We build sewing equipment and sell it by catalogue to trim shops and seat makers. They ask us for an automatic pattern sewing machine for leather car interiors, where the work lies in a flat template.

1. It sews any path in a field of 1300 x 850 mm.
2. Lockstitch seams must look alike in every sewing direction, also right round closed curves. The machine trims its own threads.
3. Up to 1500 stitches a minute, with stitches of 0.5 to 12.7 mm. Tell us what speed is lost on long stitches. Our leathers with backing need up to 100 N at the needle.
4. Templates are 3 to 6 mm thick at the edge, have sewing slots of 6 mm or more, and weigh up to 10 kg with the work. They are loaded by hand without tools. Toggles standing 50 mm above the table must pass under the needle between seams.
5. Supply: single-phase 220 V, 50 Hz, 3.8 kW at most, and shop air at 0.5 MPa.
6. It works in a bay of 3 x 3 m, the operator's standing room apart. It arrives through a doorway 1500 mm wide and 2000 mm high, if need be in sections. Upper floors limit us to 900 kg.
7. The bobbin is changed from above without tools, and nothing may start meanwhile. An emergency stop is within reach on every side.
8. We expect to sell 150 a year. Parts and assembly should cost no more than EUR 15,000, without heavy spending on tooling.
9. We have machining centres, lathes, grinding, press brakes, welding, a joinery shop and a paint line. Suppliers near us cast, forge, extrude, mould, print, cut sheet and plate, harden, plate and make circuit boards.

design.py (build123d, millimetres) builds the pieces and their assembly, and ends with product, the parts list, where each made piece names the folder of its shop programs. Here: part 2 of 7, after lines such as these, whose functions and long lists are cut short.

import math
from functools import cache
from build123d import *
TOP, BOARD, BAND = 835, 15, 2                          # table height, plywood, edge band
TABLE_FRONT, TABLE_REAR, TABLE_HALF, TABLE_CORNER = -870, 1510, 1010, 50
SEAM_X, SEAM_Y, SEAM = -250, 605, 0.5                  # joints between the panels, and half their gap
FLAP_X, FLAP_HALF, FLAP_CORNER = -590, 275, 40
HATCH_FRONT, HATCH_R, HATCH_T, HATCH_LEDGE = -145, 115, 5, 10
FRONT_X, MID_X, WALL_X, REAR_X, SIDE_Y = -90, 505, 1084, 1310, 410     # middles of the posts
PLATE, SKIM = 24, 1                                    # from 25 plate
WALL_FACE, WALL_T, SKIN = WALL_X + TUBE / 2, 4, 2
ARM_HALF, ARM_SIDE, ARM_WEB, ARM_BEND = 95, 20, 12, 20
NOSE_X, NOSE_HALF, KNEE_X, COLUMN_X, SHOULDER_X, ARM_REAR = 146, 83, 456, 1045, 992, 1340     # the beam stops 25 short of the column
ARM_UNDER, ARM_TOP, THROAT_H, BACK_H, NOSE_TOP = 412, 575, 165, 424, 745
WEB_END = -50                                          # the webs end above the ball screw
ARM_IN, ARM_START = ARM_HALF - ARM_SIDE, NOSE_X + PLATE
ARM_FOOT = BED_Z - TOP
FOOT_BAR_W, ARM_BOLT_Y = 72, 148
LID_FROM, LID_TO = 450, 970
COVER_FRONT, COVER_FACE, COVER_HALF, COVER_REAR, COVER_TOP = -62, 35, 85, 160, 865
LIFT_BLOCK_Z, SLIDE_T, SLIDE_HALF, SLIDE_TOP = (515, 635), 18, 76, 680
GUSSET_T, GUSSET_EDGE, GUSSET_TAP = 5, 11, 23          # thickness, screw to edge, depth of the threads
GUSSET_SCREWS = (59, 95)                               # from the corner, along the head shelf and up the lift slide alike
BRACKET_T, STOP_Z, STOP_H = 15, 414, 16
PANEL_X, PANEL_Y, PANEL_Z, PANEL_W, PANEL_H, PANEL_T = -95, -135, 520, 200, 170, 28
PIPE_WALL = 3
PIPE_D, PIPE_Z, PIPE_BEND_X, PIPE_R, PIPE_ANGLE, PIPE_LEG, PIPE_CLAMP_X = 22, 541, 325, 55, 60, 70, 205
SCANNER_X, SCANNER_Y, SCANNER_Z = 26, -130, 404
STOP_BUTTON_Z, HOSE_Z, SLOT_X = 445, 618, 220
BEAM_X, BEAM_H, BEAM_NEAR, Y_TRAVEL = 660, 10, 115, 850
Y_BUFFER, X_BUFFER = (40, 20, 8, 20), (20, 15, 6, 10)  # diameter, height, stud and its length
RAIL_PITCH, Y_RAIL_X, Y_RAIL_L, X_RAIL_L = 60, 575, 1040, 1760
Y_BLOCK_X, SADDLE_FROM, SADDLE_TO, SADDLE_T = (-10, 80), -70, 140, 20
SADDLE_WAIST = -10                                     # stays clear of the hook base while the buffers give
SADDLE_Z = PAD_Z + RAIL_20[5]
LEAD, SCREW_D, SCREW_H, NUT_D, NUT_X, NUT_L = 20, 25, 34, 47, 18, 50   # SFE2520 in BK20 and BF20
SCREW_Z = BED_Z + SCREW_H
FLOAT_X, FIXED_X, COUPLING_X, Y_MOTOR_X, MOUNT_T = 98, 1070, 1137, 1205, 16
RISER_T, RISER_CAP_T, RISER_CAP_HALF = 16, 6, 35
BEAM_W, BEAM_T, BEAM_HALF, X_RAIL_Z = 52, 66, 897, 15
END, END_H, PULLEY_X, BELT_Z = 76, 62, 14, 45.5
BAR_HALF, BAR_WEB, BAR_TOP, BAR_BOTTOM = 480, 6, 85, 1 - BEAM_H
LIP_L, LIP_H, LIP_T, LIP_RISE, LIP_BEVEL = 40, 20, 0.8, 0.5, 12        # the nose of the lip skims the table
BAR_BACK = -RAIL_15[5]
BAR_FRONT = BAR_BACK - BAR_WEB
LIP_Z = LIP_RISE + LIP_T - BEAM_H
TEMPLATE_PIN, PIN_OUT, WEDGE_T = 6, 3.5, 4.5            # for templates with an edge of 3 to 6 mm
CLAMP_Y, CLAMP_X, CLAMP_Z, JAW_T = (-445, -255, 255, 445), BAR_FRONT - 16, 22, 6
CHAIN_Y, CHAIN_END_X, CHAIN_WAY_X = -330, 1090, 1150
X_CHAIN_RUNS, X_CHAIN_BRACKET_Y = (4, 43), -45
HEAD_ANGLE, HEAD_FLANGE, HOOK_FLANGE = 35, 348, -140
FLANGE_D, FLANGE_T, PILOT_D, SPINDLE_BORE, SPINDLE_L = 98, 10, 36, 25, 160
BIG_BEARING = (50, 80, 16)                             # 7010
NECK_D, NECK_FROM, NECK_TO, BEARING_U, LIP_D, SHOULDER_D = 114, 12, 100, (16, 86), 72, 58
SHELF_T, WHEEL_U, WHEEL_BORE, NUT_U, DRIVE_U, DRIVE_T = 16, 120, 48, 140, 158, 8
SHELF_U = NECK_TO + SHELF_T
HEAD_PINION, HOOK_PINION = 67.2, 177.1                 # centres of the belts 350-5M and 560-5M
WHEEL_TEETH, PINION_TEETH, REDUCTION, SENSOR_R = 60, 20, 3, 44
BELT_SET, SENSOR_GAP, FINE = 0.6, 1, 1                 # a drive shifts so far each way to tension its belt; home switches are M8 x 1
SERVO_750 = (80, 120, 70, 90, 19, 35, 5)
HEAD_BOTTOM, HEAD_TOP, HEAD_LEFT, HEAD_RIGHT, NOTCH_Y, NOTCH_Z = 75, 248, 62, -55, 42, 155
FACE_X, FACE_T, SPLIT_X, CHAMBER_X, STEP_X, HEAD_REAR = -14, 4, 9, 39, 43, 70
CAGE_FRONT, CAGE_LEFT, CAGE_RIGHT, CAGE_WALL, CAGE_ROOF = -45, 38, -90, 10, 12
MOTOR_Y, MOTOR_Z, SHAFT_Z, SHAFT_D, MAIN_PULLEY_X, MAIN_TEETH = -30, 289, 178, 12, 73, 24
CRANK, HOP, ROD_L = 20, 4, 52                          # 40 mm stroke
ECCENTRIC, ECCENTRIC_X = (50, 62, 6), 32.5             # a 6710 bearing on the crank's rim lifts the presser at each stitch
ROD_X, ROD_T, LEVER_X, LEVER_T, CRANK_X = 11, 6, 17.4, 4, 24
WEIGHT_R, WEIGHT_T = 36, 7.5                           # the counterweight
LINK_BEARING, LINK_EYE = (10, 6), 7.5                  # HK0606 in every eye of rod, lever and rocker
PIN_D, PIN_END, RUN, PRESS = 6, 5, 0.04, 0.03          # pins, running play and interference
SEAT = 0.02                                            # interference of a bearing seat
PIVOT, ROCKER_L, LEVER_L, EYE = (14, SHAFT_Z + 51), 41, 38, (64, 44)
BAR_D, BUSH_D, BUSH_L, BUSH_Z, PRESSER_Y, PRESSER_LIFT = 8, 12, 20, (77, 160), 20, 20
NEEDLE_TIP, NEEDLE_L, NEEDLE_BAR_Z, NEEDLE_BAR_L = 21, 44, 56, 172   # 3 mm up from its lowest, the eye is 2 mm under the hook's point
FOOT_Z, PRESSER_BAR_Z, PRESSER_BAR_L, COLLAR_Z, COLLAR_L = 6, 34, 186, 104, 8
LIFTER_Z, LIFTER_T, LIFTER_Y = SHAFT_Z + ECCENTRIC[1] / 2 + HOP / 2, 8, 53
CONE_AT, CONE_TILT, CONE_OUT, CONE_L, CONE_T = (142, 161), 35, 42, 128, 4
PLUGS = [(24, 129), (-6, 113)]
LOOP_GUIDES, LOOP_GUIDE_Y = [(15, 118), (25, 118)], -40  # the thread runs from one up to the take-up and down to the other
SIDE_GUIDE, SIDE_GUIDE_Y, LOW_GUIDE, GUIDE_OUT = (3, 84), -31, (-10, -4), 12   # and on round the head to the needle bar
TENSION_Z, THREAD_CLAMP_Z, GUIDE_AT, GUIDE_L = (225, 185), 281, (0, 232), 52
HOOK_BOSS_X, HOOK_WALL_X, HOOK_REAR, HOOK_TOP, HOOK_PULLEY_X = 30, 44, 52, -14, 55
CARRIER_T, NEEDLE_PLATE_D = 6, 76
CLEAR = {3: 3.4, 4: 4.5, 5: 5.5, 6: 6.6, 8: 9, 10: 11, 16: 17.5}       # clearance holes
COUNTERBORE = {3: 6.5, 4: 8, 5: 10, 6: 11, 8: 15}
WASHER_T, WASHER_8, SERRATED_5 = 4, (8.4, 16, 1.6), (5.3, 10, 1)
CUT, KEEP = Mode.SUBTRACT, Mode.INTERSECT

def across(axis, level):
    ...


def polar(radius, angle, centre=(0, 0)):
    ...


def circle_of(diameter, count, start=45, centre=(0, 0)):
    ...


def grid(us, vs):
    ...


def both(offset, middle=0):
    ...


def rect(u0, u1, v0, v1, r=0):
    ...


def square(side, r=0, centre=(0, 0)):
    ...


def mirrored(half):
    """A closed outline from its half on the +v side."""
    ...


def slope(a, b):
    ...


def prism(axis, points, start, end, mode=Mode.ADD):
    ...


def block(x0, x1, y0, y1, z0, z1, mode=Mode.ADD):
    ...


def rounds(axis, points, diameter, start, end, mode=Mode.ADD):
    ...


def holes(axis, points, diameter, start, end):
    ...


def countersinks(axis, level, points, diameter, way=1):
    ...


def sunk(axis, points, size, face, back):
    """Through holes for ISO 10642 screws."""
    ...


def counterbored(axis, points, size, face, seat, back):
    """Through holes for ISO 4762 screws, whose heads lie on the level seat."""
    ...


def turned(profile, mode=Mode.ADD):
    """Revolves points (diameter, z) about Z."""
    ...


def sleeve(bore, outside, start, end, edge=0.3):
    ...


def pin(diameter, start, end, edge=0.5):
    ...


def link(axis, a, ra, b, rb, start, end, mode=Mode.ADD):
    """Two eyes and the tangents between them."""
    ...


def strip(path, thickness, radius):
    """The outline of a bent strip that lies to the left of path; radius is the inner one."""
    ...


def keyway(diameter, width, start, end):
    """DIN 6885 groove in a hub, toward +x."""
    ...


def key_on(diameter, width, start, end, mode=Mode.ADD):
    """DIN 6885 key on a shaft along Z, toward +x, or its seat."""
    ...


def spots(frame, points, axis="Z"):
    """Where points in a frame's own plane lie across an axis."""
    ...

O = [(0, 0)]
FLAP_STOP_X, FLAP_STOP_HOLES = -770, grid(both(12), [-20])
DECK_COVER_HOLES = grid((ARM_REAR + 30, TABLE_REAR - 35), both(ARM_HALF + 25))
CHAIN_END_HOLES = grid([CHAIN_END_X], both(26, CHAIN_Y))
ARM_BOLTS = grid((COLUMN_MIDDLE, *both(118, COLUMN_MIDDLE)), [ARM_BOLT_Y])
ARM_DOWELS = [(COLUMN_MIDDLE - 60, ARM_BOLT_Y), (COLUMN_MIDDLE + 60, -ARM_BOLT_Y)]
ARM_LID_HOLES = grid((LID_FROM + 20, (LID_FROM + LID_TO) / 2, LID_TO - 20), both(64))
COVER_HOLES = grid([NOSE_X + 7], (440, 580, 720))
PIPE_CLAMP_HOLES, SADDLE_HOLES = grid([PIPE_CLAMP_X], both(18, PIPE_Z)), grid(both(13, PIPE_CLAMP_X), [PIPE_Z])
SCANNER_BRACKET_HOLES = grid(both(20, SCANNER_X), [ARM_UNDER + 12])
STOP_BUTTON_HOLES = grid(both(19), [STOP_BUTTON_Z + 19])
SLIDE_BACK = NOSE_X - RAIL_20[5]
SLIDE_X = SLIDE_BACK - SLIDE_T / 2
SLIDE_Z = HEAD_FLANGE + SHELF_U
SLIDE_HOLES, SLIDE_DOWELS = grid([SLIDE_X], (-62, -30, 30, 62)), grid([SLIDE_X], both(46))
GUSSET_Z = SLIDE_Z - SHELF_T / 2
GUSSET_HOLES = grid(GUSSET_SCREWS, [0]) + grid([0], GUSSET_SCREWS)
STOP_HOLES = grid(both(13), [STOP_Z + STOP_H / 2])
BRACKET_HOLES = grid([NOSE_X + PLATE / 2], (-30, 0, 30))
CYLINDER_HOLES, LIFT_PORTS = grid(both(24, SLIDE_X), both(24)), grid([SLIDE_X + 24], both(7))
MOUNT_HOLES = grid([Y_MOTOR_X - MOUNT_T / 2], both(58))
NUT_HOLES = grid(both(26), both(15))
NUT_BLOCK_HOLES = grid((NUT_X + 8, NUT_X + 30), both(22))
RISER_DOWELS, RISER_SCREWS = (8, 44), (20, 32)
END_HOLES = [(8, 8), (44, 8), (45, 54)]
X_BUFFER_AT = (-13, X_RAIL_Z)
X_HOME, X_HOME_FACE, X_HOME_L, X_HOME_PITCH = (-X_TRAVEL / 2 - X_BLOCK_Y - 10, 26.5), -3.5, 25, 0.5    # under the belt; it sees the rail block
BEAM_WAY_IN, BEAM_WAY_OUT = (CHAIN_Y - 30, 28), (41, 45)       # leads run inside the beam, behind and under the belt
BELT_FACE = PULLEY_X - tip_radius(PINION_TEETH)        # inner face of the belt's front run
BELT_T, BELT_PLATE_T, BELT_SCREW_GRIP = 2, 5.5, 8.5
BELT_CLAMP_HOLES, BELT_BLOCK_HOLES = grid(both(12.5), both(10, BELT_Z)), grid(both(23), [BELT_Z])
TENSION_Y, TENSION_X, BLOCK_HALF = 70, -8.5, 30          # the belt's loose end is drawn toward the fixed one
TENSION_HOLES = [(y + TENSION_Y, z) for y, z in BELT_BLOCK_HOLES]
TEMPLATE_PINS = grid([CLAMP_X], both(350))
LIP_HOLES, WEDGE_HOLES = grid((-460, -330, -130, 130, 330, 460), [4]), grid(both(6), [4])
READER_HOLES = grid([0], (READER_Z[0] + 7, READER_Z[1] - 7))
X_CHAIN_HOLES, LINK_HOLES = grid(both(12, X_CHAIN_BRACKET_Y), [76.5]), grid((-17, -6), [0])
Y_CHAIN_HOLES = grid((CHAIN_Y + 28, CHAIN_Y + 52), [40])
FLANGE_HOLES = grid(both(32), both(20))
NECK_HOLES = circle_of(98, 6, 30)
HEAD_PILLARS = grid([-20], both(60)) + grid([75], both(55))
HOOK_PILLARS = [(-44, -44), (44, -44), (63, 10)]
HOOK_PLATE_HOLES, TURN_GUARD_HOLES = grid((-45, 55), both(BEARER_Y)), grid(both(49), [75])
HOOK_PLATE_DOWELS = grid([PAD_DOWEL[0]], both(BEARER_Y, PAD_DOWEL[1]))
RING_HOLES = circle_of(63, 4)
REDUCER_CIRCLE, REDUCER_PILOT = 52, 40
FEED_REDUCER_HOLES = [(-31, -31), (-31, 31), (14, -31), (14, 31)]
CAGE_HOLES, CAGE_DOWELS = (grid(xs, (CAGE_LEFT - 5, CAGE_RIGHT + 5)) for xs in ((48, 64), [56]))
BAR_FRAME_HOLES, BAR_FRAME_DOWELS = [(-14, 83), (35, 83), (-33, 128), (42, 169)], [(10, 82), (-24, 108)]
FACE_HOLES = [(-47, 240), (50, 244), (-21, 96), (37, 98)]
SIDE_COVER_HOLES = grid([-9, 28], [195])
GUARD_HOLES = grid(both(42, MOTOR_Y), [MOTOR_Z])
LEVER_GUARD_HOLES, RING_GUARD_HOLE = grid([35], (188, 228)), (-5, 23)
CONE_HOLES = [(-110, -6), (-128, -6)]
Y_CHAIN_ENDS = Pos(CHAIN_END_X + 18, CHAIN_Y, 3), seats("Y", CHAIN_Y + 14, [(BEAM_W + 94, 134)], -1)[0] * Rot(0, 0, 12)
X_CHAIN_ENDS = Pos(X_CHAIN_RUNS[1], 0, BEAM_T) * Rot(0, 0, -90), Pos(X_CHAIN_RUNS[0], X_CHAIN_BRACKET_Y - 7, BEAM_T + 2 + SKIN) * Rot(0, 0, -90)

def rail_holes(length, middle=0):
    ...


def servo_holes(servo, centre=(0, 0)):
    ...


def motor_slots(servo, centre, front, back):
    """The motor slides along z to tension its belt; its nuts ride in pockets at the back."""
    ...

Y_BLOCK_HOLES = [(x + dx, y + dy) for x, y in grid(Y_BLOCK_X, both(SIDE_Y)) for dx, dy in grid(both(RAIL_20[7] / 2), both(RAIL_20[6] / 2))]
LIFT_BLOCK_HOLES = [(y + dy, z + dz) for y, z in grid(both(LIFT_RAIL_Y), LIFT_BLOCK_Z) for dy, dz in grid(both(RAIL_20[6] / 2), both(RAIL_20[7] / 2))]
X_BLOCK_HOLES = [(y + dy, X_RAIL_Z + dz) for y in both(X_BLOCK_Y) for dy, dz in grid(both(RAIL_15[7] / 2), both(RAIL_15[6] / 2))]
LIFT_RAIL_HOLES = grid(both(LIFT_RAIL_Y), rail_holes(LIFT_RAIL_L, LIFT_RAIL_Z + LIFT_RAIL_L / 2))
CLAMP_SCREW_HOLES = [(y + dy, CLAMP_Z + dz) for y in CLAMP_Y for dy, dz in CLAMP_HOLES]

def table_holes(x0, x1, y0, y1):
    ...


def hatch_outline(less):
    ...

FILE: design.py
@cache
def make_flap_stop():
    with BuildPart() as p:                             # meets the front panel when the flap is level
        prism("Z", rect(*both(22), -32, 20, 4), -3, 0)
        holes("Z", FLAP_STOP_HOLES, CLEAR[4], -3, 0)
        countersinks("Z", -3, FLAP_STOP_HOLES, 8.2, -1)
    return p.part


@cache
def make_left_wing():
    rear, half = TABLE_REAR - BAND, TABLE_HALF - BAND
    with BuildPart() as p:
        prism("Z", [(SEAM_X + SEAM, SEAM_Y + SEAM), (rear, SEAM_Y + SEAM), (rear, half, TABLE_CORNER - BAND), (SEAM_X + SEAM, half)], -BOARD, 0)
        table_holes(SEAM_X, TABLE_REAR, SEAM_Y, TABLE_HALF)
    return p.part


@cache
def make_right_wing():
    with BuildPart() as p:
        add(make_left_wing())
        mirror(about=Plane.XZ, mode=Mode.REPLACE)
    return p.part


@cache
def make_hatch():
    with BuildPart() as p:
        prism("Z", hatch_outline(1), -HATCH_T, 0)
        prism("Z", rect(HATCH_FRONT - 12, HATCH_FRONT + 22, *both(13), 10), -HATCH_T, 0, CUT)      # a finger lifts it to change the bobbin
        holes("Z", O, NEEDLE_PLATE_D + 2, -HATCH_T, 0)
    return p.part


@cache
def make_deck_cover():
    half = ARM_HALF + 40
    with BuildPart() as p:
        prism("Z", rect(ARM_REAR + 3, TABLE_REAR, *both(half), 5), 0, 3)
        holes("Z", DECK_COVER_HOLES, CLEAR[4], 0, 3)
        countersinks("Z", 3, DECK_COVER_HOLES, 8.2)
    return p.part


@cache
def make_chain_anchor():
    with BuildPart() as p:
        prism("Z", rect(CHAIN_END_X - 8, CHAIN_END_X + 30, *both(36, CHAIN_Y), 4), 0, 3)
        holes("Z", spots(Y_CHAIN_ENDS[0], LINK_HOLES), 3, 0, 3)
        holes("Z", CHAIN_END_HOLES, CLEAR[4], 0, 3)
        countersinks("Z", 3, CHAIN_END_HOLES, 8.2)
    return p.part


@cache
def make_edge_band(path):
    with BuildPart() as p:
        prism("Z", strip(path, BAND, TABLE_CORNER - BAND), *both(BOARD / 2))
    return p.part


FRONT_BAND = ((SEAM_X - SEAM, TABLE_HALF), (TABLE_FRONT, TABLE_HALF), (TABLE_FRONT, FLAP_HALF + SEAM))
FLAP_BAND = ((TABLE_FRONT, FLAP_HALF - SEAM), (TABLE_FRONT, SEAM - FLAP_HALF))
WING_BAND = ((TABLE_REAR, SEAM_Y + SEAM), (TABLE_REAR, TABLE_HALF), (SEAM_X + SEAM, TABLE_HALF))
REAR_BAND = ((TABLE_REAR, ARM_HALF + 3), (TABLE_REAR, SEAM_Y - SEAM))


# ================================================================ arm
def arm_side():
    prism("Y", [(ARM_START, ARM_UNDER), (KNEE_X, ARM_UNDER, ARM_BEND), (COLUMN_X, THROAT_H, ARM_BEND), (COLUMN_X, ARM_FOOT), (ARM_REAR, ARM_FOOT),
                (ARM_REAR, BACK_H, ARM_BEND + ARM_WEB), (SHOULDER_X, ARM_TOP, ARM_BEND + ARM_WEB), (ARM_START, ARM_TOP)], 0, ARM_SIDE)
    prism("Y", rect(COUPLING_X - 12, COUPLING_X + 62, SCREW_Z - TOP, SCREW_Z - TOP + 55, 15), 0, ARM_SIDE, CUT)      # way for a key to the coupling


@cache
def make_arm_left():
    with BuildPart() as p:
        arm_side()
    return p.part


@cache
def make_arm_right():
    with BuildPart() as p:
        arm_side()
        holes("Y", SADDLE_HOLES, 6, 0, ARM_SIDE)
    return p.part


@cache
def make_under_web():
    with BuildPart() as p:
        prism("Y", strip([(ARM_START, ARM_UNDER), (KNEE_X, ARM_UNDER), (COLUMN_X, THROAT_H), (COLUMN_X, WEB_END)], ARM_WEB, ARM_BEND), *both(ARM_IN))
    return p.part


@cache
def make_back_web():
    with BuildPart() as p:
        prism("Y", strip([(ARM_REAR, WEB_END), (ARM_REAR, BACK_H), (SHOULDER_X, ARM_TOP), (ARM_START, ARM_TOP)], ARM_WEB, ARM_BEND), *both(ARM_IN))
        prism("Z", rect(LID_FROM + 40, LID_TO - 70, *both(48), 20), ARM_TOP - ARM_WEB, ARM_TOP, CUT)      # hand hole for the harness
        prism("Z", rect(*both(25, SLOT_X), *both(ARM_IN - 10), 12), ARM_TOP - ARM_WEB, ARM_TOP, CUT)
        holes("Z", ARM_LID_HOLES, 5, ARM_TOP - ARM_WEB, ARM_TOP)
    return p.part


def arm_rib(height):
    prism("X", rect(*both(ARM_IN), 0, height), 0, ARM_WEB)
    prism("X", rect(*both(ARM_IN - 18), height - 110, height - 25, 25), 0, ARM_WEB, CUT)


KNEE_RIB_X, KNEE_RIB_Z, COLUMN_RIB_Z = KNEE_X - 30, ARM_UNDER + ARM_WEB, 100


@cache
def make_knee_rib():
    with BuildPart() as p:
        arm_rib(ARM_TOP - ARM_WEB - KNEE_RIB_Z)
    return p.part


@cache
def make_column_rib():
    with BuildPart() as p:
        arm_rib(ARM_REAR - COLUMN_X - 2 * ARM_WEB)
    return p.part


@cache
def make_foot_bar():
    with BuildPart() as p:
        block(COLUMN_X + 5, ARM_REAR - 5, ARM_HALF, ARM_HALF + FOOT_BAR_W, *both(PLATE / 2))
        holes("Z", ARM_BOLTS, CLEAR[16], *both(PLATE / 2))
        holes("Z", ARM_DOWELS[:1], 10, *both(PLATE / 2))
    return p.part


@cache
def make_nose():
    with BuildPart() as p:
        prism("X", rect(*both(NOSE_HALF), ARM_UNDER, NOSE_TOP), 0, PLATE)
        holes("X", LIFT_RAIL_HOLES, 5, 0, 16)
        holes("X", STOP_HOLES, 6, 0, 18)
        holes("X", [(0, HOSE_Z)], 30, 0, PLATE)        # air hoses of the lift
        holes("Z", [(x - NOSE_X, y) for x, y in BRACKET_HOLES], 8, NOSE_TOP - 22, NOSE_TOP)
        for side in (1, -1):
            holes("Y", [(x - NOSE_X, z) for x, z in COVER_HOLES], 4, side * NOSE_HALF, side * (NOSE_HALF - 12))
    return p.part


@cache
def make_arm_lid():
    with BuildPart() as p:
        prism("Z", rect(LID_FROM, LID_TO, *both(ARM_IN), 6), 0, 3)
        holes("Z", ARM_LID_HOLES, CLEAR[5], 0, 3)
    return p.part


COVER_SLANT = COVER_FRONT + COVER_HALF - COVER_FACE


@cache
def make_top_cover():
    with BuildPart() as p:
        prism("Z", strip(mirrored([(COVER_REAR, COVER_HALF), (COVER_SLANT, COVER_HALF), (COVER_FRONT, COVER_FACE)]), SKIN, 12), ARM_UNDER, COVER_TOP - SKIN)
        holes("Y", COVER_HOLES, CLEAR[4], *both(COVER_HALF))
        holes("Y", SCANNER_BRACKET_HOLES, CLEAR[4], -COVER_HALF, 0)
        holes("X", STOP_BUTTON_HOLES, CLEAR[3], COVER_FRONT, 0)
    return p.part


@cache
def make_cover_lid():
    rear = ARM_START
    with BuildPart() as p:
        prism("Z", mirrored([(COVER_REAR - 2, COVER_HALF), (COVER_SLANT, COVER_HALF, 14), (COVER_FRONT, COVER_FACE, 14)]), -SKIN, 0)
        prism("Y", strip([(rear, NOSE_TOP + 55 - COVER_TOP), (rear, 0), (0, 0)], SKIN, SKIN), *both(NOSE_HALF - 1))       # back flange
        holes("Z", O, 80, -SKIN, 0)
    return p.part


@cache
def make_panel_pipe():
    start = PANEL_X + 5
    bend = (PIPE_BEND_X, -PIPE_R)
    end = polar(PIPE_R, 90 - PIPE_ANGLE, bend)
    with BuildPart() as p:
        with BuildLine(Plane.XZ):
            Line((start, 0), (PIPE_BEND_X, 0))
            RadiusArc((PIPE_BEND_X, 0), end, PIPE_R)
            Line(end, polar(PIPE_LEG, -PIPE_ANGLE, end))
        with BuildSketch(across("X", start)):
            Circle(PIPE_D / 2)
            Circle(PIPE_D / 2 - PIPE_WALL, mode=CUT)
        sweep()
    return p.part


def pipe_clamp(start, end, half, screw):
    block(*both(half), start, end, *both(26))
    holes("X", O, PIPE_D, *both(half))
    holes("Y", [(0, z - PIPE_Z) for x, z in PIPE_CLAMP_HOLES], screw, start, end)


PIPE_OUT = -ARM_HALF - PANEL_Y


@cache
def make_pipe_saddle():
    with BuildPart() as p:
        pipe_clamp(0.5, PIPE_OUT, 21, 6)
        counterbored("Y", [(x - PIPE_CLAMP_X, 0) for x, z in SADDLE_HOLES], 6, 0.5, PIPE_OUT - 20, PIPE_OUT)
    return p.part


@cache
def make_pipe_cap():
    with BuildPart() as p:
        pipe_clamp(-17, -0.5, 14, CLEAR[6])
    return p.part


SCANNER_HOLES = grid(both(18, SCANNER_X), [SCANNER_Y])


@cache
def make_scanner_bracket():
    low = SCANNER_Z - SKIN
    with BuildPart() as p:
        prism("X", strip([(SCANNER_Y - 25, low), (-COVER_HALF, low), (-COVER_HALF, low + 32)], SKIN, SKIN), *both(30, SCANNER_X))
        prism("Z", rect(-85, SCANNER_X, SCANNER_Y - 25, SCANNER_Y + 20, 4), low, SCANNER_Z)
        holes("Y", SCANNER_BRACKET_HOLES, CLEAR[4], -COVER_HALF - SKIN, -COVER_HALF)
        holes("Z", SCANNER_HOLES, CLEAR[3], low, SCANNER_Z)
    return p.part


# ================================================================ lift and turning units
@cache
def make_lift_slide():
    with BuildPart() as p:
        prism("X", rect(*both(SLIDE_HALF), SLIDE_Z, SLIDE_TOP, 3), -SLIDE_T, 0)
        counterbored("X", LIFT_BLOCK_HOLES, 5, -SLIDE_T, -11, 0)
        holes("Z", [(-SLIDE_T / 2, y) for x, y in SLIDE_HOLES], 8, SLIDE_Z, SLIDE_Z + 20)
        holes("Z", [(-SLIDE_T / 2, y) for x, y in SLIDE_DOWELS], 6 - PRESS, SLIDE_Z, SLIDE_Z + 16)
        holes("Z", [(-SLIDE_T / 2, 0)], 10, SLIDE_TOP - 22, SLIDE_TOP)
        for side in (1, -1):
            holes("Y", [(-SLIDE_T / 2, GUSSET_Z + up) for up in GUSSET_SCREWS], 5, side * SLIDE_HALF, side * (SLIDE_HALF - GUSSET_TAP))
    return p.part


@cache
def make_gusset():
    edge, end = GUSSET_EDGE, GUSSET_SCREWS[-1] + GUSSET_EDGE
    with BuildPart() as p:                             # braces the shelf on the slide, so that the needle keeps its gap to the hook
        prism("Z", [(-edge, -edge, 5), (end, -edge, 5), (end, edge, 5), (edge, end, 5), (-edge, end, 5)], 0, GUSSET_T)
        sunk("Z", GUSSET_HOLES, 5, GUSSET_T, 0)
    return p.part


@cache
def make_stop_block():
    with BuildPart() as p:
        prism("Z", rect(SLIDE_X - 10, NOSE_X, *both(21), 2), 0, STOP_H)
        holes("X", [(y, z - STOP_Z) for y, z in STOP_HOLES], CLEAR[6], SLIDE_X - 10, NOSE_X)
        holes("Z", [(SLIDE_X, 0)], 8, 0, STOP_H)
    return p.part


@cache
def make_cylinder_bracket():
    with BuildPart() as p:
        prism("Z", rect(SLIDE_X - 33, NOSE_X + PLATE, *both(40), 5), 0, BRACKET_T)
        holes("Z", BRACKET_HOLES, CLEAR[8], 0, BRACKET_T)
        holes("Z", CYLINDER_HOLES, 6, 0, BRACKET_T)
        holes("Z", [(SLIDE_X, 0)], 22, 0, BRACKET_T)
        holes("Z", LIFT_PORTS, 8, 0, BRACKET_T)
    return p.part


SPINDLE_KEY = (8, WHEEL_U + 1, WHEEL_U + 15)
SPINDLE_SET_U = SPINDLE_L - 6


@cache
def make_spindle():
    d = BIG_BEARING[0] + SEAT
    with BuildPart() as p:
        turned([(SPINDLE_BORE, -2), (SPINDLE_BORE + 2, -3), (PILOT_D - 1 - RUN, -3), (PILOT_D - RUN, -2.5), (PILOT_D - RUN, 0), (FLANGE_D - 1, 0), (FLANGE_D, 0.5),
                (FLANGE_D, FLANGE_T - 0.5), (FLANGE_D - 1, FLANGE_T), (SHOULDER_D, FLANGE_T), (SHOULDER_D, BEARING_U[0]), (d, BEARING_U[0]),
                (d, WHEEL_U - 3), (WHEEL_BORE, WHEEL_U - 2), (WHEEL_BORE, NUT_U - 3), (42, NUT_U - 3), (42, NUT_U), (45, NUT_U + 1.5),      # M45 x 1.5 for a KM9 nut
                (45, NUT_U + 9), (42, NUT_U + 10.5), (42, SPINDLE_L - 0.5), (41, SPINDLE_L), (SPINDLE_BORE + 2, SPINDLE_L), (SPINDLE_BORE, SPINDLE_L - 1)])
        holes("Z", FLANGE_HOLES, 6, 0, FLANGE_T)
        key_on(WHEEL_BORE, *SPINDLE_KEY, CUT)
        holes("X", [(0, SPINDLE_SET_U)], 4, -21, 0)
    return p.part


@cache
def make_spindle_housing():
    bore = BIG_BEARING[1]
    with BuildPart() as p:
        turned([(LIP_D, NECK_FROM), (NECK_D - 4, NECK_FROM), (NECK_D, NECK_FROM + 2), (NECK_D, NECK_TO - 0.5), (NECK_D - 1, NECK_TO),
                (bore + 2, NECK_TO), (bore, NECK_TO - 1), (bore, BEARING_U[0]), (LIP_D, BEARING_U[0])])
        holes("Z", NECK_HOLES, 6, NECK_TO - 16, NECK_TO)
    return p.part


@cache
def make_spacer(bore, outside, length):
    with BuildPart() as p:
        sleeve(bore, outside, 0, length)
    return p.part


def make_spindle_sleeve():
    return make_spacer(LIP_D, BIG_BEARING[1] - 0.2, BEARING_U[1] - BEARING_U[0] - BIG_BEARING[2])


def make_thick_washer():
    return make_spacer(5.3, 15, WASHER_T)              # bridges an adjusting hole under an M5 head


def make_wheel_spacer():
    return make_spacer(BIG_BEARING[0] + 0.2, SHOULDER_D, WHEEL_U - BEARING_U[1] - BIG_BEARING[2])


def make_pillar():
    return make_spacer(CLEAR[6], 12, DRIVE_U - SHELF_U)


def spindle_seat(pillars):
    """The upper bearing's outer ring pilots the plate on the housing."""
    holes("Z", O, LIP_D, NECK_TO, SHELF_U)
    holes("Z", O, BIG_BEARING[1], NECK_TO, BEARING_U[1] + BIG_BEARING[2])
    counterbored("Z", NECK_HOLES, 6, SHELF_U, NECK_TO + 9, NECK_TO)
    holes("Z", pillars, 6, NECK_TO, SHELF_U)


def ring_seat():
    holes("Z", O, 46, DRIVE_U, DRIVE_U + DRIVE_T)
    holes("Z", RING_HOLES, 4, DRIVE_U, DRIVE_U + DRIVE_T)
    holes("Z", [(0, -SENSOR_R)], 8, DRIVE_U, DRIVE_U + DRIVE_T)


@cache
def make_head_shelf():
    with BuildPart() as p:
        prism("Z", mirrored([(SLIDE_BACK, SLIDE_HALF, 3), (-14, SLIDE_HALF, 15), (-NECK_D / 2, 33, 15)]), NECK_TO, SHELF_U)
        spindle_seat(HEAD_PILLARS)
        holes("Z", SLIDE_HOLES, CLEAR[8], NECK_TO, SHELF_U)
        holes("Z", SLIDE_DOWELS, 6, NECK_TO, SHELF_U)          # reamed with the slide
        for side in (1, -1):
            holes("Y", [(SLIDE_X - out, GUSSET_Z - HEAD_FLANGE) for out in GUSSET_SCREWS], 5, side * SLIDE_HALF, side * (SLIDE_HALF - GUSSET_TAP))
    return p.part


@cache
def make_drive_plate():
    with BuildPart() as p:
        prism("Z", mirrored([(SLIDE_BACK - SLIDE_T - 2, 66, 6), (-22, 70, 8), (-45, 40, 15)]), DRIVE_U, DRIVE_U + DRIVE_T)
        ring_seat()
        holes("Z", HEAD_PILLARS, CLEAR[6], DRIVE_U, DRIVE_U + DRIVE_T)
        holes("Z", [(HEAD_PINION, 0)], REDUCER_PILOT + 2 * BELT_SET, DRIVE_U, DRIVE_U + DRIVE_T)
        holes("Z", circle_of(REDUCER_CIRCLE, 4, centre=(HEAD_PINION, 0)), 5 + 2 * BELT_SET, DRIVE_U, DRIVE_U + DRIVE_T)
    return p.part


@cache
def make_hook_plate():
    with BuildPart() as p:
        prism("Z", [(-70, -126, 12), (58, -126, 12), (58, 135, 20), (34, HOOK_PINION + 32, 12), (-34, HOOK_PINION + 32, 12), (-75, 135, 20), (-75, -60, 40)], NECK_TO, SHELF_U)
        spindle_seat([(-x, y) for x, y in HOOK_PILLARS])
        holes("Z", [(-x, y) for x, y in HOOK_PLATE_HOLES], 10, NECK_TO, SHELF_U)      # for M8: room to centre the unit under the needle
        holes("Z", [(-x, y) for x, y in HOOK_PLATE_DOWELS], 6, NECK_TO, SHELF_U)      # reamed with the pads once the two turning axes agree
        holes("Z", TURN_GUARD_HOLES, 4, NECK_TO, SHELF_U)
        holes("Z", [(0, HOOK_PINION)], REDUCER_PILOT + 2 * BELT_SET, NECK_TO, SHELF_U)
        holes("Z", circle_of(REDUCER_CIRCLE, 4, centre=(0, HOOK_PINION)), 5 + 2 * BELT_SET, NECK_TO, SHELF_U)
        holes("Z", circle_of(REDUCER_CIRCLE, 4, centre=(0, HOOK_PINION)), COUNTERBORE[5], NECK_TO + 10, SHELF_U)
    return p.part


@cache
def make_turn_guard():
    pinion, depth = (0, HOOK_PINION), NUT_U + 5 - SHELF_U
    with BuildPart() as p:                             # over the hook base's belt, which a hand could reach under the table
        link("Z", (0, 0), 53.5, pinion, 23, 0, depth)
        link("Z", TURN_GUARD_HOLES[0], 6, TURN_GUARD_HOLES[1], 6, 0, 3)
        link("Z", (0, 0), 51, pinion, 20.5, 0, depth - 2, CUT)
        holes("Z", O, 2 * SENSOR_R + 10, 0, depth)
        holes("Z", TURN_GUARD_HOLES, CLEAR[4], 0, 3)
    return p.part


@cache
def make_ring_plate():
    with BuildPart() as p:
        prism("Z", [(-75, -10, 10), (-54, -56, 10), (56, -56, 10), (42, 42, 20), (-75, 26, 10)], DRIVE_U, DRIVE_U + DRIVE_T)
        ring_seat()
        holes("Z", [(-x, y) for x, y in HOOK_PILLARS], CLEAR[6], DRIVE_U, DRIVE_U + DRIVE_T)
    return p.part


# ================================================================ Y feed
@cache
def make_saddle():
    with BuildPart() as p:
        half = [(SADDLE_FROM, SIDE_Y + 32, 8), (SADDLE_FROM, SIDE_Y - 40, 20), (SADDLE_WAIST, 130, 60)]
        back = [(BEAM_W + 6, 130, 60), (SADDLE_TO, SIDE_Y - 40, 20), (SADDLE_TO, SIDE_Y + 32, 8)]
        prism("Z", half + [(x, -y, r) for x, y, r in half[::-1] + back[::-1]] + back, 0, SADDLE_T)
        for side in (1, -1):
            prism("Z", [(0, 200 * side, 10), (55, 200 * side, 10), (105, 355 * side, 12), (-38, 355 * side, 12)], 0, SADDLE_T, CUT)
        holes("Z", Y_BLOCK_HOLES, CLEAR[5], 0, SADDLE_T)
        holes("Z", NUT_BLOCK_HOLES, CLEAR[6], 0, SADDLE_T)
        holes("Z", grid(RISER_SCREWS, both(SIDE_Y)), 6, 0, SADDLE_T)
        holes("Z", grid(RISER_DOWELS, both(SIDE_Y)), 6 - PRESS, 0, SADDLE_T)
    return p.part


RISER_H = TOP + BEAM_H - RISER_CAP_T - SADDLE_Z - SADDLE_T


@cache
def make_riser():
    with BuildPart() as p:
        prism("Z", rect(1, BEAM_W - 1, *both(RISER_T / 2), 3), 0, RISER_H)
        holes("Z", [(RISER_DOWELS[0], 0)], 6, 0, 12)
        holes("Z", [(RISER_DOWELS[1], 0)], 6.2, 0, 12)       # the second dowel only clocks it
        holes("Z", grid(RISER_SCREWS, [0]), CLEAR[6], 0, RISER_H)
    return p.part


@cache
def make_riser_cap():
    with BuildPart() as p:
        prism("Z", rect(-3, BEAM_W + 3, *both(RISER_CAP_HALF), 3), -RISER_CAP_T, 0)
        holes("Z", grid(RISER_SCREWS, [0]), CLEAR[6], -RISER_CAP_T, 0)
    return p.part


@cache
def make_nut_block():
    top = SADDLE_Z - SCREW_Z
    with BuildPart() as p:
        prism("X", [(-36, -29, 8), (36, -29, 8), (36, top), (-36, top)], NUT_X, NUT_X + NUT_L)
        holes("X", O, NUT_D + 0.1, NUT_X, NUT_X + NUT_L)
        holes("X", NUT_HOLES, 6, NUT_X + NUT_L - 17, NUT_X + NUT_L)
        holes("Z", NUT_BLOCK_HOLES, 6, top - 15, top)
    return p.part


@cache
def make_motor_mount():
    with BuildPart() as p:
        half = [(45, -45, 5), (45, -SCREW_H, 3), (70, -SCREW_H), (70, 16 - SCREW_H), (45, 16 - SCREW_H, 5), (45, 45, 5)]
        prism("X", half + [(-q[0], *q[1:]) for q in half[::-1]], -MOUNT_T, 0)
        holes("X", O, SERVO_750[2] + 0.1, -MOUNT_T, 0)
        holes("X", servo_holes(SERVO_750), 5, -MOUNT_T, 0)
        holes("Z", [(-MOUNT_T / 2, y) for x, y in MOUNT_HOLES], CLEAR[8], -SCREW_H, 16 - SCREW_H)
    return p.part


# ================================================================ X feed
BEAM_SECTION = [(0, 0, 1), (BEAM_W, 0, 2), (BEAM_W, BEAM_T, 2), (0, BEAM_T, 2), (0, BELT_Z + 14, 0.5), (5, BELT_Z + 14, 0.5), (5, BELT_Z - 14, 0.5), (0, BELT_Z - 14, 0.5)]
BEAM_ROOM = [(14, 7, 1), (38, 7, 1), (38, 14, 2), (47, 14, 2), (47, 48, 2), (39, 48, 2), (39, 61, 2), (10, 61, 2), (10, 21, 1), (14, 21, 1)]


@cache
def make_beam():
    with BuildPart() as p:
        prism("Y", BEAM_SECTION, *both(BEAM_HALF))
        prism("Y", BEAM_ROOM, *both(BEAM_HALF), CUT)
        for side in (1, -1):
            holes("Y", END_HOLES, 6, side * BEAM_HALF, side * (BEAM_HALF - 17))
        holes("X", grid(rail_holes(X_RAIL_L), [X_RAIL_Z]), 4, 0, 14)
        holes("X", [X_HOME], 5, 0, 12)
        holes("X", [BEAM_WAY_IN], 14, 40, BEAM_W)
        holes("Z", [BEAM_WAY_OUT], 10, 45, BEAM_T)
        holes("Z", spots(X_CHAIN_ENDS[0], LINK_HOLES), 3, BEAM_T - 7, BEAM_T)
        holes("X", Y_CHAIN_HOLES, 5, 40, BEAM_W)
        holes("Z", grid(RISER_SCREWS, both(SIDE_Y)), CLEAR[6], 0, 10)
        holes("Z", grid(RISER_SCREWS, both(SIDE_Y)), 10.6, 55, BEAM_T)
    return p.part


def end_housing(side):
    """About the pulley's axis; the beam lies toward -side."""
    prism("Z", square(END, 4), 0, END_H)
    prism("Y", rect(-END, 24, BELT_Z - 14, BELT_Z + 11.5, 5), -side * END / 2, side * 22, CUT)
    counterbored("Y", [(x - PULLEY_X, z) for x, z in END_HOLES], 6, side * END / 2, side * (END / 2 - 8), -side * END / 2)
    holes("Y", [(X_BUFFER_AT[0] - PULLEY_X, X_BUFFER_AT[1])], X_BUFFER[2], -side * END / 2, -side * (END / 2 - 15))


@cache
def make_drive_housing():
    with BuildPart() as p:
        end_housing(-1)
        holes("Z", O, REDUCER_PILOT + 0.1, BELT_Z, END_H)
        holes("Z", [(x, y) for x, y in FEED_REDUCER_HOLES if y < 0], 5, END_H - 14, END_H)
        holes("Z", [(x, y) for x, y in FEED_REDUCER_HOLES if y > 0], 5, BELT_Z, END_H)
    return p.part


@cache
def make_idler_housing():
    with BuildPart() as p:
        end_housing(1)
        holes("Z", O, 8.2, BELT_Z, END_H)
        holes("Z", O, 8, BELT_Z - 34, BELT_Z)
    return p.part


BAR_SECTION = [(BAR_BACK, BAR_BOTTOM, 1), (BAR_BACK, BAR_TOP, 1), (BAR_FRONT - 10, BAR_TOP, 1), (BAR_FRONT - 10, BAR_TOP - 5, 1), (BAR_FRONT, BAR_TOP - 5, 1), (BAR_FRONT, BAR_BOTTOM, 1)]
LIP_NOSE = (BAR_FRONT - LIP_L, -BEAM_H)


@cache
def make_clamp_bar():
    with BuildPart() as p:
        prism("Y", BAR_SECTION, *both(BAR_HALF))
        holes("X", X_BLOCK_HOLES, CLEAR[4], BAR_FRONT, BAR_BACK)
        holes("X", BELT_BLOCK_HOLES, CLEAR[5], BAR_FRONT, BAR_BACK)
        holes("X", TENSION_HOLES, 10, BAR_FRONT, BAR_BACK)     # room to tension the belt
        holes("X", CLAMP_SCREW_HOLES + READER_HOLES + X_CHAIN_HOLES + LIP_HOLES + WEDGE_HOLES, 4, BAR_FRONT, BAR_BACK)
    return p.part


@cache
def make_clamp_lip():
    ramp = polar(6, LIP_BEVEL, LIP_NOSE)
    with BuildPart() as p:                             # a template rides up its ground nose and stops at its back
        prism("Y", strip([LIP_NOSE, (BAR_FRONT, LIP_RISE - BEAM_H), (BAR_FRONT, LIP_H - BEAM_H)], LIP_T, 1), *both(BAR_HALF))
        prism("Y", [LIP_NOSE, ramp, (LIP_NOSE[0] - 1, ramp[1])], *both(BAR_HALF), CUT)
        holes("X", LIP_HOLES + WEDGE_HOLES, CLEAR[4], BAR_FRONT - LIP_T, BAR_FRONT)
        holes("X", [(y, z) for y, z in X_BLOCK_HOLES if z < X_RAIL_Z], 9, BAR_FRONT - LIP_T, BAR_FRONT)
        holes("Z", TEMPLATE_PINS, TEMPLATE_PIN + 2, -BEAM_H, LIP_Z)
    return p.part


@cache
def make_template_wedge():
    with BuildPart() as p:                             # enters a V in the template's edge and leads its holes under the pins
        prism("Z", mirrored([(0, 16), (-1, 16), (-WEDGE_T, 12, 1)]), LIP_Z + 1.1, LIP_H - BEAM_H)
        sunk("X", WEDGE_HOLES, 4, -WEDGE_T, 0)
    return p.part


@cache
def make_jaw():
    with BuildPart() as p:
        block(*both(10), *both(BAR_HALF - 10), 0, JAW_T)
        sunk("Z", grid([0], CLAMP_Y), 5, 0, JAW_T)
        holes("Z", [(0, y) for x, y in TEMPLATE_PINS], TEMPLATE_PIN - PRESS, 0, JAW_T)
    return p.part


def belt_block():
    face = BELT_FACE - BELT_T
    prism("X", rect(*both(BLOCK_HALF), *both(15, BELT_Z), 2), BAR_BACK, face)
    counterbored("X", BELT_CLAMP_HOLES, 3, BAR_BACK, face - BELT_SCREW_GRIP, face)
    holes("X", BELT_BLOCK_HOLES, 5, BAR_BACK, BAR_BACK + 13)


@cache
def make_belt_block():
    with BuildPart() as p:
        belt_block()
        holes("Y", [(TENSION_X, BELT_Z)], 5, BLOCK_HALF - 16, BLOCK_HALF)
    return p.part


@cache
def make_tension_block():
    with BuildPart() as p:
        belt_block()
        holes("Y", [(TENSION_X, BELT_Z)], CLEAR[5], *both(BLOCK_HALF))
    return p.part

@cache
def make_belt_plate():
    with BuildPart() as p:                             # ten teeth of the HTD 5M belt lie in its grooves
        prism("X", rect(*both(BLOCK_HALF - 4), *both(13.5, BELT_Z), 1), 0, BELT_PLATE_T)
        for i in range(10):
            block(0, 2.1, *both(1.6, 5 * (i - 4.5)), *both(14, BELT_Z), CUT)
        holes("X", BELT_CLAMP_HOLES, 3, 0, BELT_PLATE_T)
    return p.part


@cache
def make_x_chain_bracket():
    with BuildPart() as p:
        prism("Y", strip([(BAR_BACK, BAR_TOP), (BAR_BACK, BEAM_T + 2), (14, BEAM_T + 2)], SKIN, SKIN), *both(20, X_CHAIN_BRACKET_Y))
        holes("Z", spots(X_CHAIN_ENDS[1], LINK_HOLES), 3, BEAM_T + 2, BEAM_T + 2 + SKIN)
        holes("X", X_CHAIN_HOLES, CLEAR[4], BAR_BACK, BAR_BACK + SKIN)
    return p.part


@cache
def make_y_chain_bracket():
    face = CHAIN_Y + 14
    with BuildPart() as p:
        prism("Z", strip([(BEAM_W, face + 50), (BEAM_W, face), (BEAM_W + 100, face)], SKIN, SKIN), 20, 85)
        prism("Y", [(BEAM_W + 12, 85), (BEAM_W + 100, 85), (BEAM_W + 100, 150, 5), (BEAM_W + 70, 150, 10)], face, face + SKIN)
        holes("X", Y_CHAIN_HOLES, CLEAR[5], BEAM_W, BEAM_W + SKIN)
        holes("Y", spots(Y_CHAIN_ENDS[1], LINK_HOLES, "Y"), 3, face, face + SKIN)
    return p.part


# ================================================================ head
HEAD_OUTLINE = [(HEAD_LEFT, HEAD_TOP), (HEAD_RIGHT, HEAD_TOP), (HEAD_RIGHT, 170, 20), (-25, HEAD_BOTTOM, 5), (NOTCH_Y, HEAD_BOTTOM, 5), (NOTCH_Y, NOTCH_Z, 4), (HEAD_LEFT, NOTCH_Z, 2)]
WINDOW_Z = (LIFTER_Z - HOP - 1, HEAD_TOP - 8)          # the presser lifter slides in from the left
LIFTER_SLOT = (ECCENTRIC_X - 0.5, CHAMBER_X, *both(16, PIVOT[0]))
MAIN_BEARING, HOOK_BEARING = (12, 28, 8), (8, 22, 7)   # 6001, 608
MAIN_BEARING_X = (CHAMBER_X, HEAD_REAR - 3 - MAIN_BEARING[2])
HOOK_BEARING_X = (HOOK_BOSS_X, HOOK_REAR - 2 - HOOK_BEARING[2])


@cache
def make_motor_cage():
    inside, wall_x = (CAGE_RIGHT + CAGE_WALL, CAGE_LEFT - CAGE_WALL), HEAD_REAR - CAGE_WALL
    with BuildPart() as p:
        prism("X", [(CAGE_RIGHT, HEAD_TOP), (CAGE_LEFT, HEAD_TOP), (CAGE_LEFT, HEAD_FLANGE, 10), (CAGE_RIGHT, HEAD_FLANGE, 10)], CAGE_FRONT, HEAD_REAR)
        prism("Z", rect(CAGE_FRONT - 20, wall_x, *inside, 10), HEAD_TOP, HEAD_FLANGE - CAGE_ROOF, CUT)
        prism("Y", rect(-22, 34, HEAD_TOP + 14, HEAD_FLANGE - 22, 8), CAGE_RIGHT, CAGE_LEFT, CUT)
        holes("Z", O, PILOT_D, HEAD_FLANGE - CAGE_ROOF, HEAD_FLANGE)
        holes("Z", FLANGE_HOLES, CLEAR[6], HEAD_FLANGE - CAGE_ROOF, HEAD_FLANGE)
        holes("Z", CAGE_HOLES, 5, HEAD_TOP, HEAD_TOP + 14)
        holes("Z", CAGE_DOWELS, 4 - PRESS, HEAD_TOP, HEAD_TOP + 10)
        motor_slots(SERVO_750, (MOTOR_Y, MOTOR_Z), wall_x, HEAD_REAR)
        holes("X", GUARD_HOLES, 3, HEAD_REAR - 8, HEAD_REAR)
        holes("Y", [(46, THREAD_CLAMP_Z)], 6, CAGE_RIGHT, inside[0])
    return p.part


@cache
def make_head_housing():
    flange_z, axis = HEAD_TOP - 12, [(0, SHAFT_Z)]
    roof, wall, lug = WINDOW_Z[1], WEIGHT_R + 1, both(8, PIVOT[0])
    with BuildPart() as p:
        prism("X", HEAD_OUTLINE, SPLIT_X, STEP_X)
        prism("X", [(CAGE_LEFT, HEAD_TOP), (CAGE_RIGHT, HEAD_TOP), (CAGE_RIGHT, flange_z), (-22, flange_z, 5), (-22, SHAFT_Z - 22, 20),
                    (22, SHAFT_Z - 22, 20), (22, flange_z, 4), (CAGE_LEFT, flange_z)], STEP_X, HEAD_REAR)
        # crank chamber; a lug under its roof carries the rocker, and the presser's lifter rises behind the lug
        prism("X", [(HEAD_LEFT + 10, roof), (lug[1], roof, 4), (lug[1], PIVOT[1] - 8, 6), (lug[0], PIVOT[1] - 8, 6), (lug[0], roof, 4), (-wall, roof, 5), (-wall, 160, 20), (-15, 135, 10),
                    (-15, 92, 5), (33.5, 92, 5), (33.5, 148, 10), (wall, 160, 10), (wall, WINDOW_Z[0]), (HEAD_LEFT + 10, WINDOW_Z[0])], SPLIT_X, CHAMBER_X, CUT)
        block(SPLIT_X, LEVER_X, *both(14, PIVOT[0]), PIVOT[1] - 10, roof, CUT)
        prism("Z", rect(*LIFTER_SLOT, 3.4), PIVOT[1] - 10, HEAD_TOP, CUT)
        prism("X", rect(HEAD_RIGHT - 10, -10, 160, HEAD_TOP - 4, 5), SPLIT_X, LEVER_X + LEVER_T + 1, CUT)     # slot of the take-up lever
        holes("X", axis, MAIN_BEARING[1] - SEAT, CHAMBER_X, MAIN_BEARING_X[1] + MAIN_BEARING[2])
        countersinks("X", CHAMBER_X, axis, MAIN_BEARING[1] + 1, -1)
        holes("X", axis, 24, CHAMBER_X, HEAD_REAR)
        holes("X", [PIVOT], PIN_END, LEVER_X, LEVER_X + 8)
        holes("X", BAR_FRAME_HOLES, 4, SPLIT_X, SPLIT_X + 13)
        holes("X", BAR_FRAME_DOWELS, 4 - PRESS, SPLIT_X, SPLIT_X + 10)
        holes("Y", SIDE_COVER_HOLES[1:], 3, HEAD_LEFT - 9, HEAD_LEFT)
        holes("Y", LOOP_GUIDES, 4, LOOP_GUIDE_Y - 2, LOOP_GUIDE_Y + 13)
        holes("Z", CAGE_HOLES, CLEAR[5], flange_z, HEAD_TOP)
        holes("Z", CAGE_DOWELS, 4, flange_z, HEAD_TOP)         # reamed with the cage once the needle lies on the turning axis
        holes("Y", LEVER_GUARD_HOLES, 3, HEAD_RIGHT, HEAD_RIGHT + 9)
    return p.part


@cache
def make_bar_frame():
    with BuildPart() as p:
        prism("X", HEAD_OUTLINE, FACE_X, SPLIT_X)
        prism("X", rect(-12, 32, BUSH_Z[0] + BUSH_L, BUSH_Z[1], 4), FACE_X, SPLIT_X, CUT)
        prism("X", [(HEAD_LEFT + 10, WINDOW_Z[1]), (-12, WINDOW_Z[1], 4), (-12, BUSH_Z[1] + BUSH_L, 4), (32, BUSH_Z[1] + BUSH_L, 4),
                    (32, WINDOW_Z[0], 2), (HEAD_LEFT + 10, WINDOW_Z[0])], FACE_X, SPLIT_X, CUT)
        holes("Z", [(0, 0), (0, PRESSER_Y)], BUSH_D, HEAD_BOTTOM, BUSH_Z[1] + BUSH_L)
        prism("X", rect(NOTCH_Y, NOTCH_Y + 7, NOTCH_Z - 10, NOTCH_Z + 0.5, 3.5), FACE_X, SPLIT_X, CUT)      # corner relief: the cylinder's shoulder seats flat
        holes("Z", [(0, LIFTER_Y)], 10, NOTCH_Z, NOTCH_Z + 17)       # M10 x 1, the nose of a 16 mm pen cylinder
        holes("Z", [(0, LIFTER_Y)], CLEAR[5], NOTCH_Z, WINDOW_Z[0])
        counterbored("X", BAR_FRAME_HOLES, 4, FACE_X, SPLIT_X - 12, SPLIT_X)
        holes("X", BAR_FRAME_DOWELS[:1], 4, FACE_X, SPLIT_X)
        holes("X", BAR_FRAME_DOWELS[1:], 4.1, FACE_X, SPLIT_X)       # the second dowel only clocks it
        holes("X", FACE_HOLES, 3, FACE_X, FACE_X + 9)
        holes("Y", SIDE_COVER_HOLES[:1], 3, HEAD_LEFT - 7, HEAD_LEFT)
        holes("Y", grid([-3], TENSION_Z), 6, HEAD_RIGHT, HEAD_RIGHT + 13)
        holes("Y", [SIDE_GUIDE], 4, SIDE_GUIDE_Y, SIDE_GUIDE_Y + 13)
        holes("Z", [LOW_GUIDE], 4, HEAD_BOTTOM, HEAD_BOTTOM + 13)
    return p.part


CONE_SCREWS = [polar(math.hypot(*h), slope((0, 0), h) - CONE_TILT, CONE_AT) for h in CONE_HOLES]


@cache
def make_face_plate():
    with BuildPart() as p:
        prism("X", HEAD_OUTLINE, -FACE_T, 0)
        holes("X", FACE_HOLES, CLEAR[3], -FACE_T, 0)
        holes("X", PLUGS, 11, -FACE_T, 0)
        holes("X", CONE_SCREWS + [GUIDE_AT], 4, -FACE_T, 0)
    return p.part


@cache
def make_side_cover():
    with BuildPart() as p:
        prism("Y", rect(FACE_X, STEP_X, 186, HEAD_TOP - 2, 3), 0, SKIN)
        holes("Y", SIDE_COVER_HOLES, CLEAR[3], 0, SKIN)
    return p.part


@cache
def make_belt_guard():
    ends = (MOTOR_Y, MOTOR_Z), 27, (0, SHAFT_Z), 27
    with BuildPart() as p:
        link("X", *ends, 0, 29)
        link("X", GUARD_HOLES[0], 6, GUARD_HOLES[1], 6, 0, 3)
        link("X", ends[0], 24.5, ends[2], 24.5, 0, 26.5, CUT)
        holes("X", GUARD_HOLES, CLEAR[3], 0, 3)
    return p.part


@cache
def make_lever_guard():
    middle, out, low, high = LEVER_X + LEVER_T / 2, CAGE_RIGHT + 2, 150, HEAD_TOP - 1
    with BuildPart() as p:
        prism("X", [(HEAD_RIGHT, high), (out, high, 6), (out, low + 25, 30), (out + 18, low, 10), (HEAD_RIGHT, low)], *both(10, middle))
        prism("Y", rect(middle, STEP_X - 2, 180, 236, 3), HEAD_RIGHT - 3, HEAD_RIGHT)
        prism("X", [(HEAD_RIGHT, high - 2), (out + 2, high - 2, 4), (out + 2, low + 25.6, 28), (out + 19, low + 2, 8), (HEAD_RIGHT, low + 2)], *both(8, middle), CUT)
        block(*both(4.5, middle), out, HEAD_RIGHT, low, high - 4, CUT)         # the thread is hooked in here; a finger can't follow
        block(*both(10, middle), out, out + 17, high - 12, high - 4, CUT)
        holes("Y", LEVER_GUARD_HOLES, CLEAR[3], HEAD_RIGHT - 3, HEAD_RIGHT)
    return p.part


SHAFT_END = MAIN_PULLEY_X + 20
SHAFT_KEYS = [(4, CRANK_X + 1.5, CRANK_X + 11.5), (4, SHAFT_END - 11.5, SHAFT_END - 1.5)]


@cache
def make_main_shaft():
    with BuildPart() as p:
        pin(SHAFT_D, CRANK_X, SHAFT_END)
        for key in SHAFT_KEYS:
            key_on(SHAFT_D, *key, CUT)
    return p.part


@cache
def make_crank():
    web, back = CRANK_X + WEIGHT_T, ECCENTRIC_X + ECCENTRIC[2]
    with BuildPart() as p:                             # the half disc offsets all that turns with the pin, and part of the needle bar
        rounds("Z", O, 2 * WEIGHT_R, CRANK_X, web)
        block(-WEIGHT_R, 0, *both(WEIGHT_R), CRANK_X, web, KEEP)
        link("Z", (0, 0), 10, (CRANK, 0), 6, CRANK_X, web)
        fillet([e for e in p.edges().filter_by(Axis.Z) if abs(e.center().X) < 0.1 and abs(e.center().Y) < 15], 5)
        rounds("Z", [(HOP / 2, 0)], ECCENTRIC[0] + 3, web, ECCENTRIC_X)
        rounds("Z", [(HOP / 2, 0)], ECCENTRIC[0] - RUN, ECCENTRIC_X, back)
        rounds("Z", O, 17, back, CHAMBER_X)
        holes("Z", O, SHAFT_D - PRESS, CRANK_X, CHAMBER_X)
        keyway(SHAFT_D, 4, CRANK_X, CHAMBER_X)
        holes("Z", [(CRANK, 0)], PIN_END, CRANK_X, back)
        holes("Z", grid([12], both(15)), 10, web, back)
    return p.part


def link_pin(journal, end):
    d, e, last = PIN_D, PIN_END + PRESS, journal + end
    turned([(0, -1.2), (8.4, -1.2), (9, -0.9), (9, 0), (d, 0), (d, journal), (e, journal), (e, last - 0.4), (e - 0.8, last), (0, last)])


PIN_X = ROD_X - 0.2


@cache
def make_crank_pin():
    with BuildPart() as p:
        link_pin(CRANK_X - PIN_X, 10)
    return p.part


@cache
def make_rocker_pin():
    with BuildPart() as p:
        link_pin(LEVER_X - PIN_X, LEVER_T)
    return p.part


def link_rod(length):
    link("Z", (0, 0), LINK_EYE, (length, 0), LINK_EYE, 0, ROD_T)
    holes("Z", [(0, 0), (length, 0)], LINK_BEARING[0] - PRESS, 0, ROD_T)
    link("Z", (13, 0), 4.5, (length - 13, 0), 4.5, 0, ROD_T, CUT)


@cache
def make_needle_rod():
    with BuildPart() as p:
        link_rod(ROD_L)
    return p.part


@cache
def make_rocker():
    with BuildPart() as p:
        link_rod(ROCKER_L)
    return p.part


@cache
def make_take_up_lever():
    with BuildPart() as p:
        link("Z", (0, 0), LINK_EYE, (LEVER_L, 0), 5.5, 0, LEVER_T)
        link("Z", (LEVER_L - 2, 0), 4.5, EYE, 3, 0, LEVER_T)
        fillet([e for e in p.edges().filter_by(Axis.Z) if 4 < e.center().Y < 7 and 15 < e.center().X < LEVER_L - 1], 4)
        rounds("Z", O, 2 * LINK_EYE - 1, LEVER_T, LINK_BEARING[1])
        holes("Z", O, LINK_BEARING[0] - PRESS, 0, LINK_BEARING[1])
        holes("Z", [(LEVER_L, 0)], PIN_END, 0, LEVER_T)
        holes("Z", [EYE], 2.5, 0, LEVER_T)
    return p.part


@cache
def make_needle_stud():
    d, end = PIN_D, ROD_X + ROD_T
    with BuildPart() as p:
        turned([(0, -10), (13, -10), (14, -9.5), (14, ROD_X - 0.8), (13, ROD_X - 0.3), (d, ROD_X - 0.3), (d, end - 0.4), (d - 0.8, end), (0, end)])
        holes("Y", O, BAR_D, -7, 7)
        holes("Z", O, 5, -10, 0)
    return p.part


@cache
def make_needle_bar():
    with BuildPart() as p:
        pin(BAR_D - RUN, 0, NEEDLE_BAR_L)
        holes("Z", O, 2.1, 0, NEEDLE_TIP + NEEDLE_L - NEEDLE_BAR_Z)    # for the 2 mm shank of a DP x 17 needle
        holes("X", [(0, 5)], 3, -BAR_D / 2, 0)
    return p.part


@cache
def make_presser_bar():
    with BuildPart() as p:
        pin(BAR_D - RUN, 0, PRESSER_BAR_L)
    return p.part
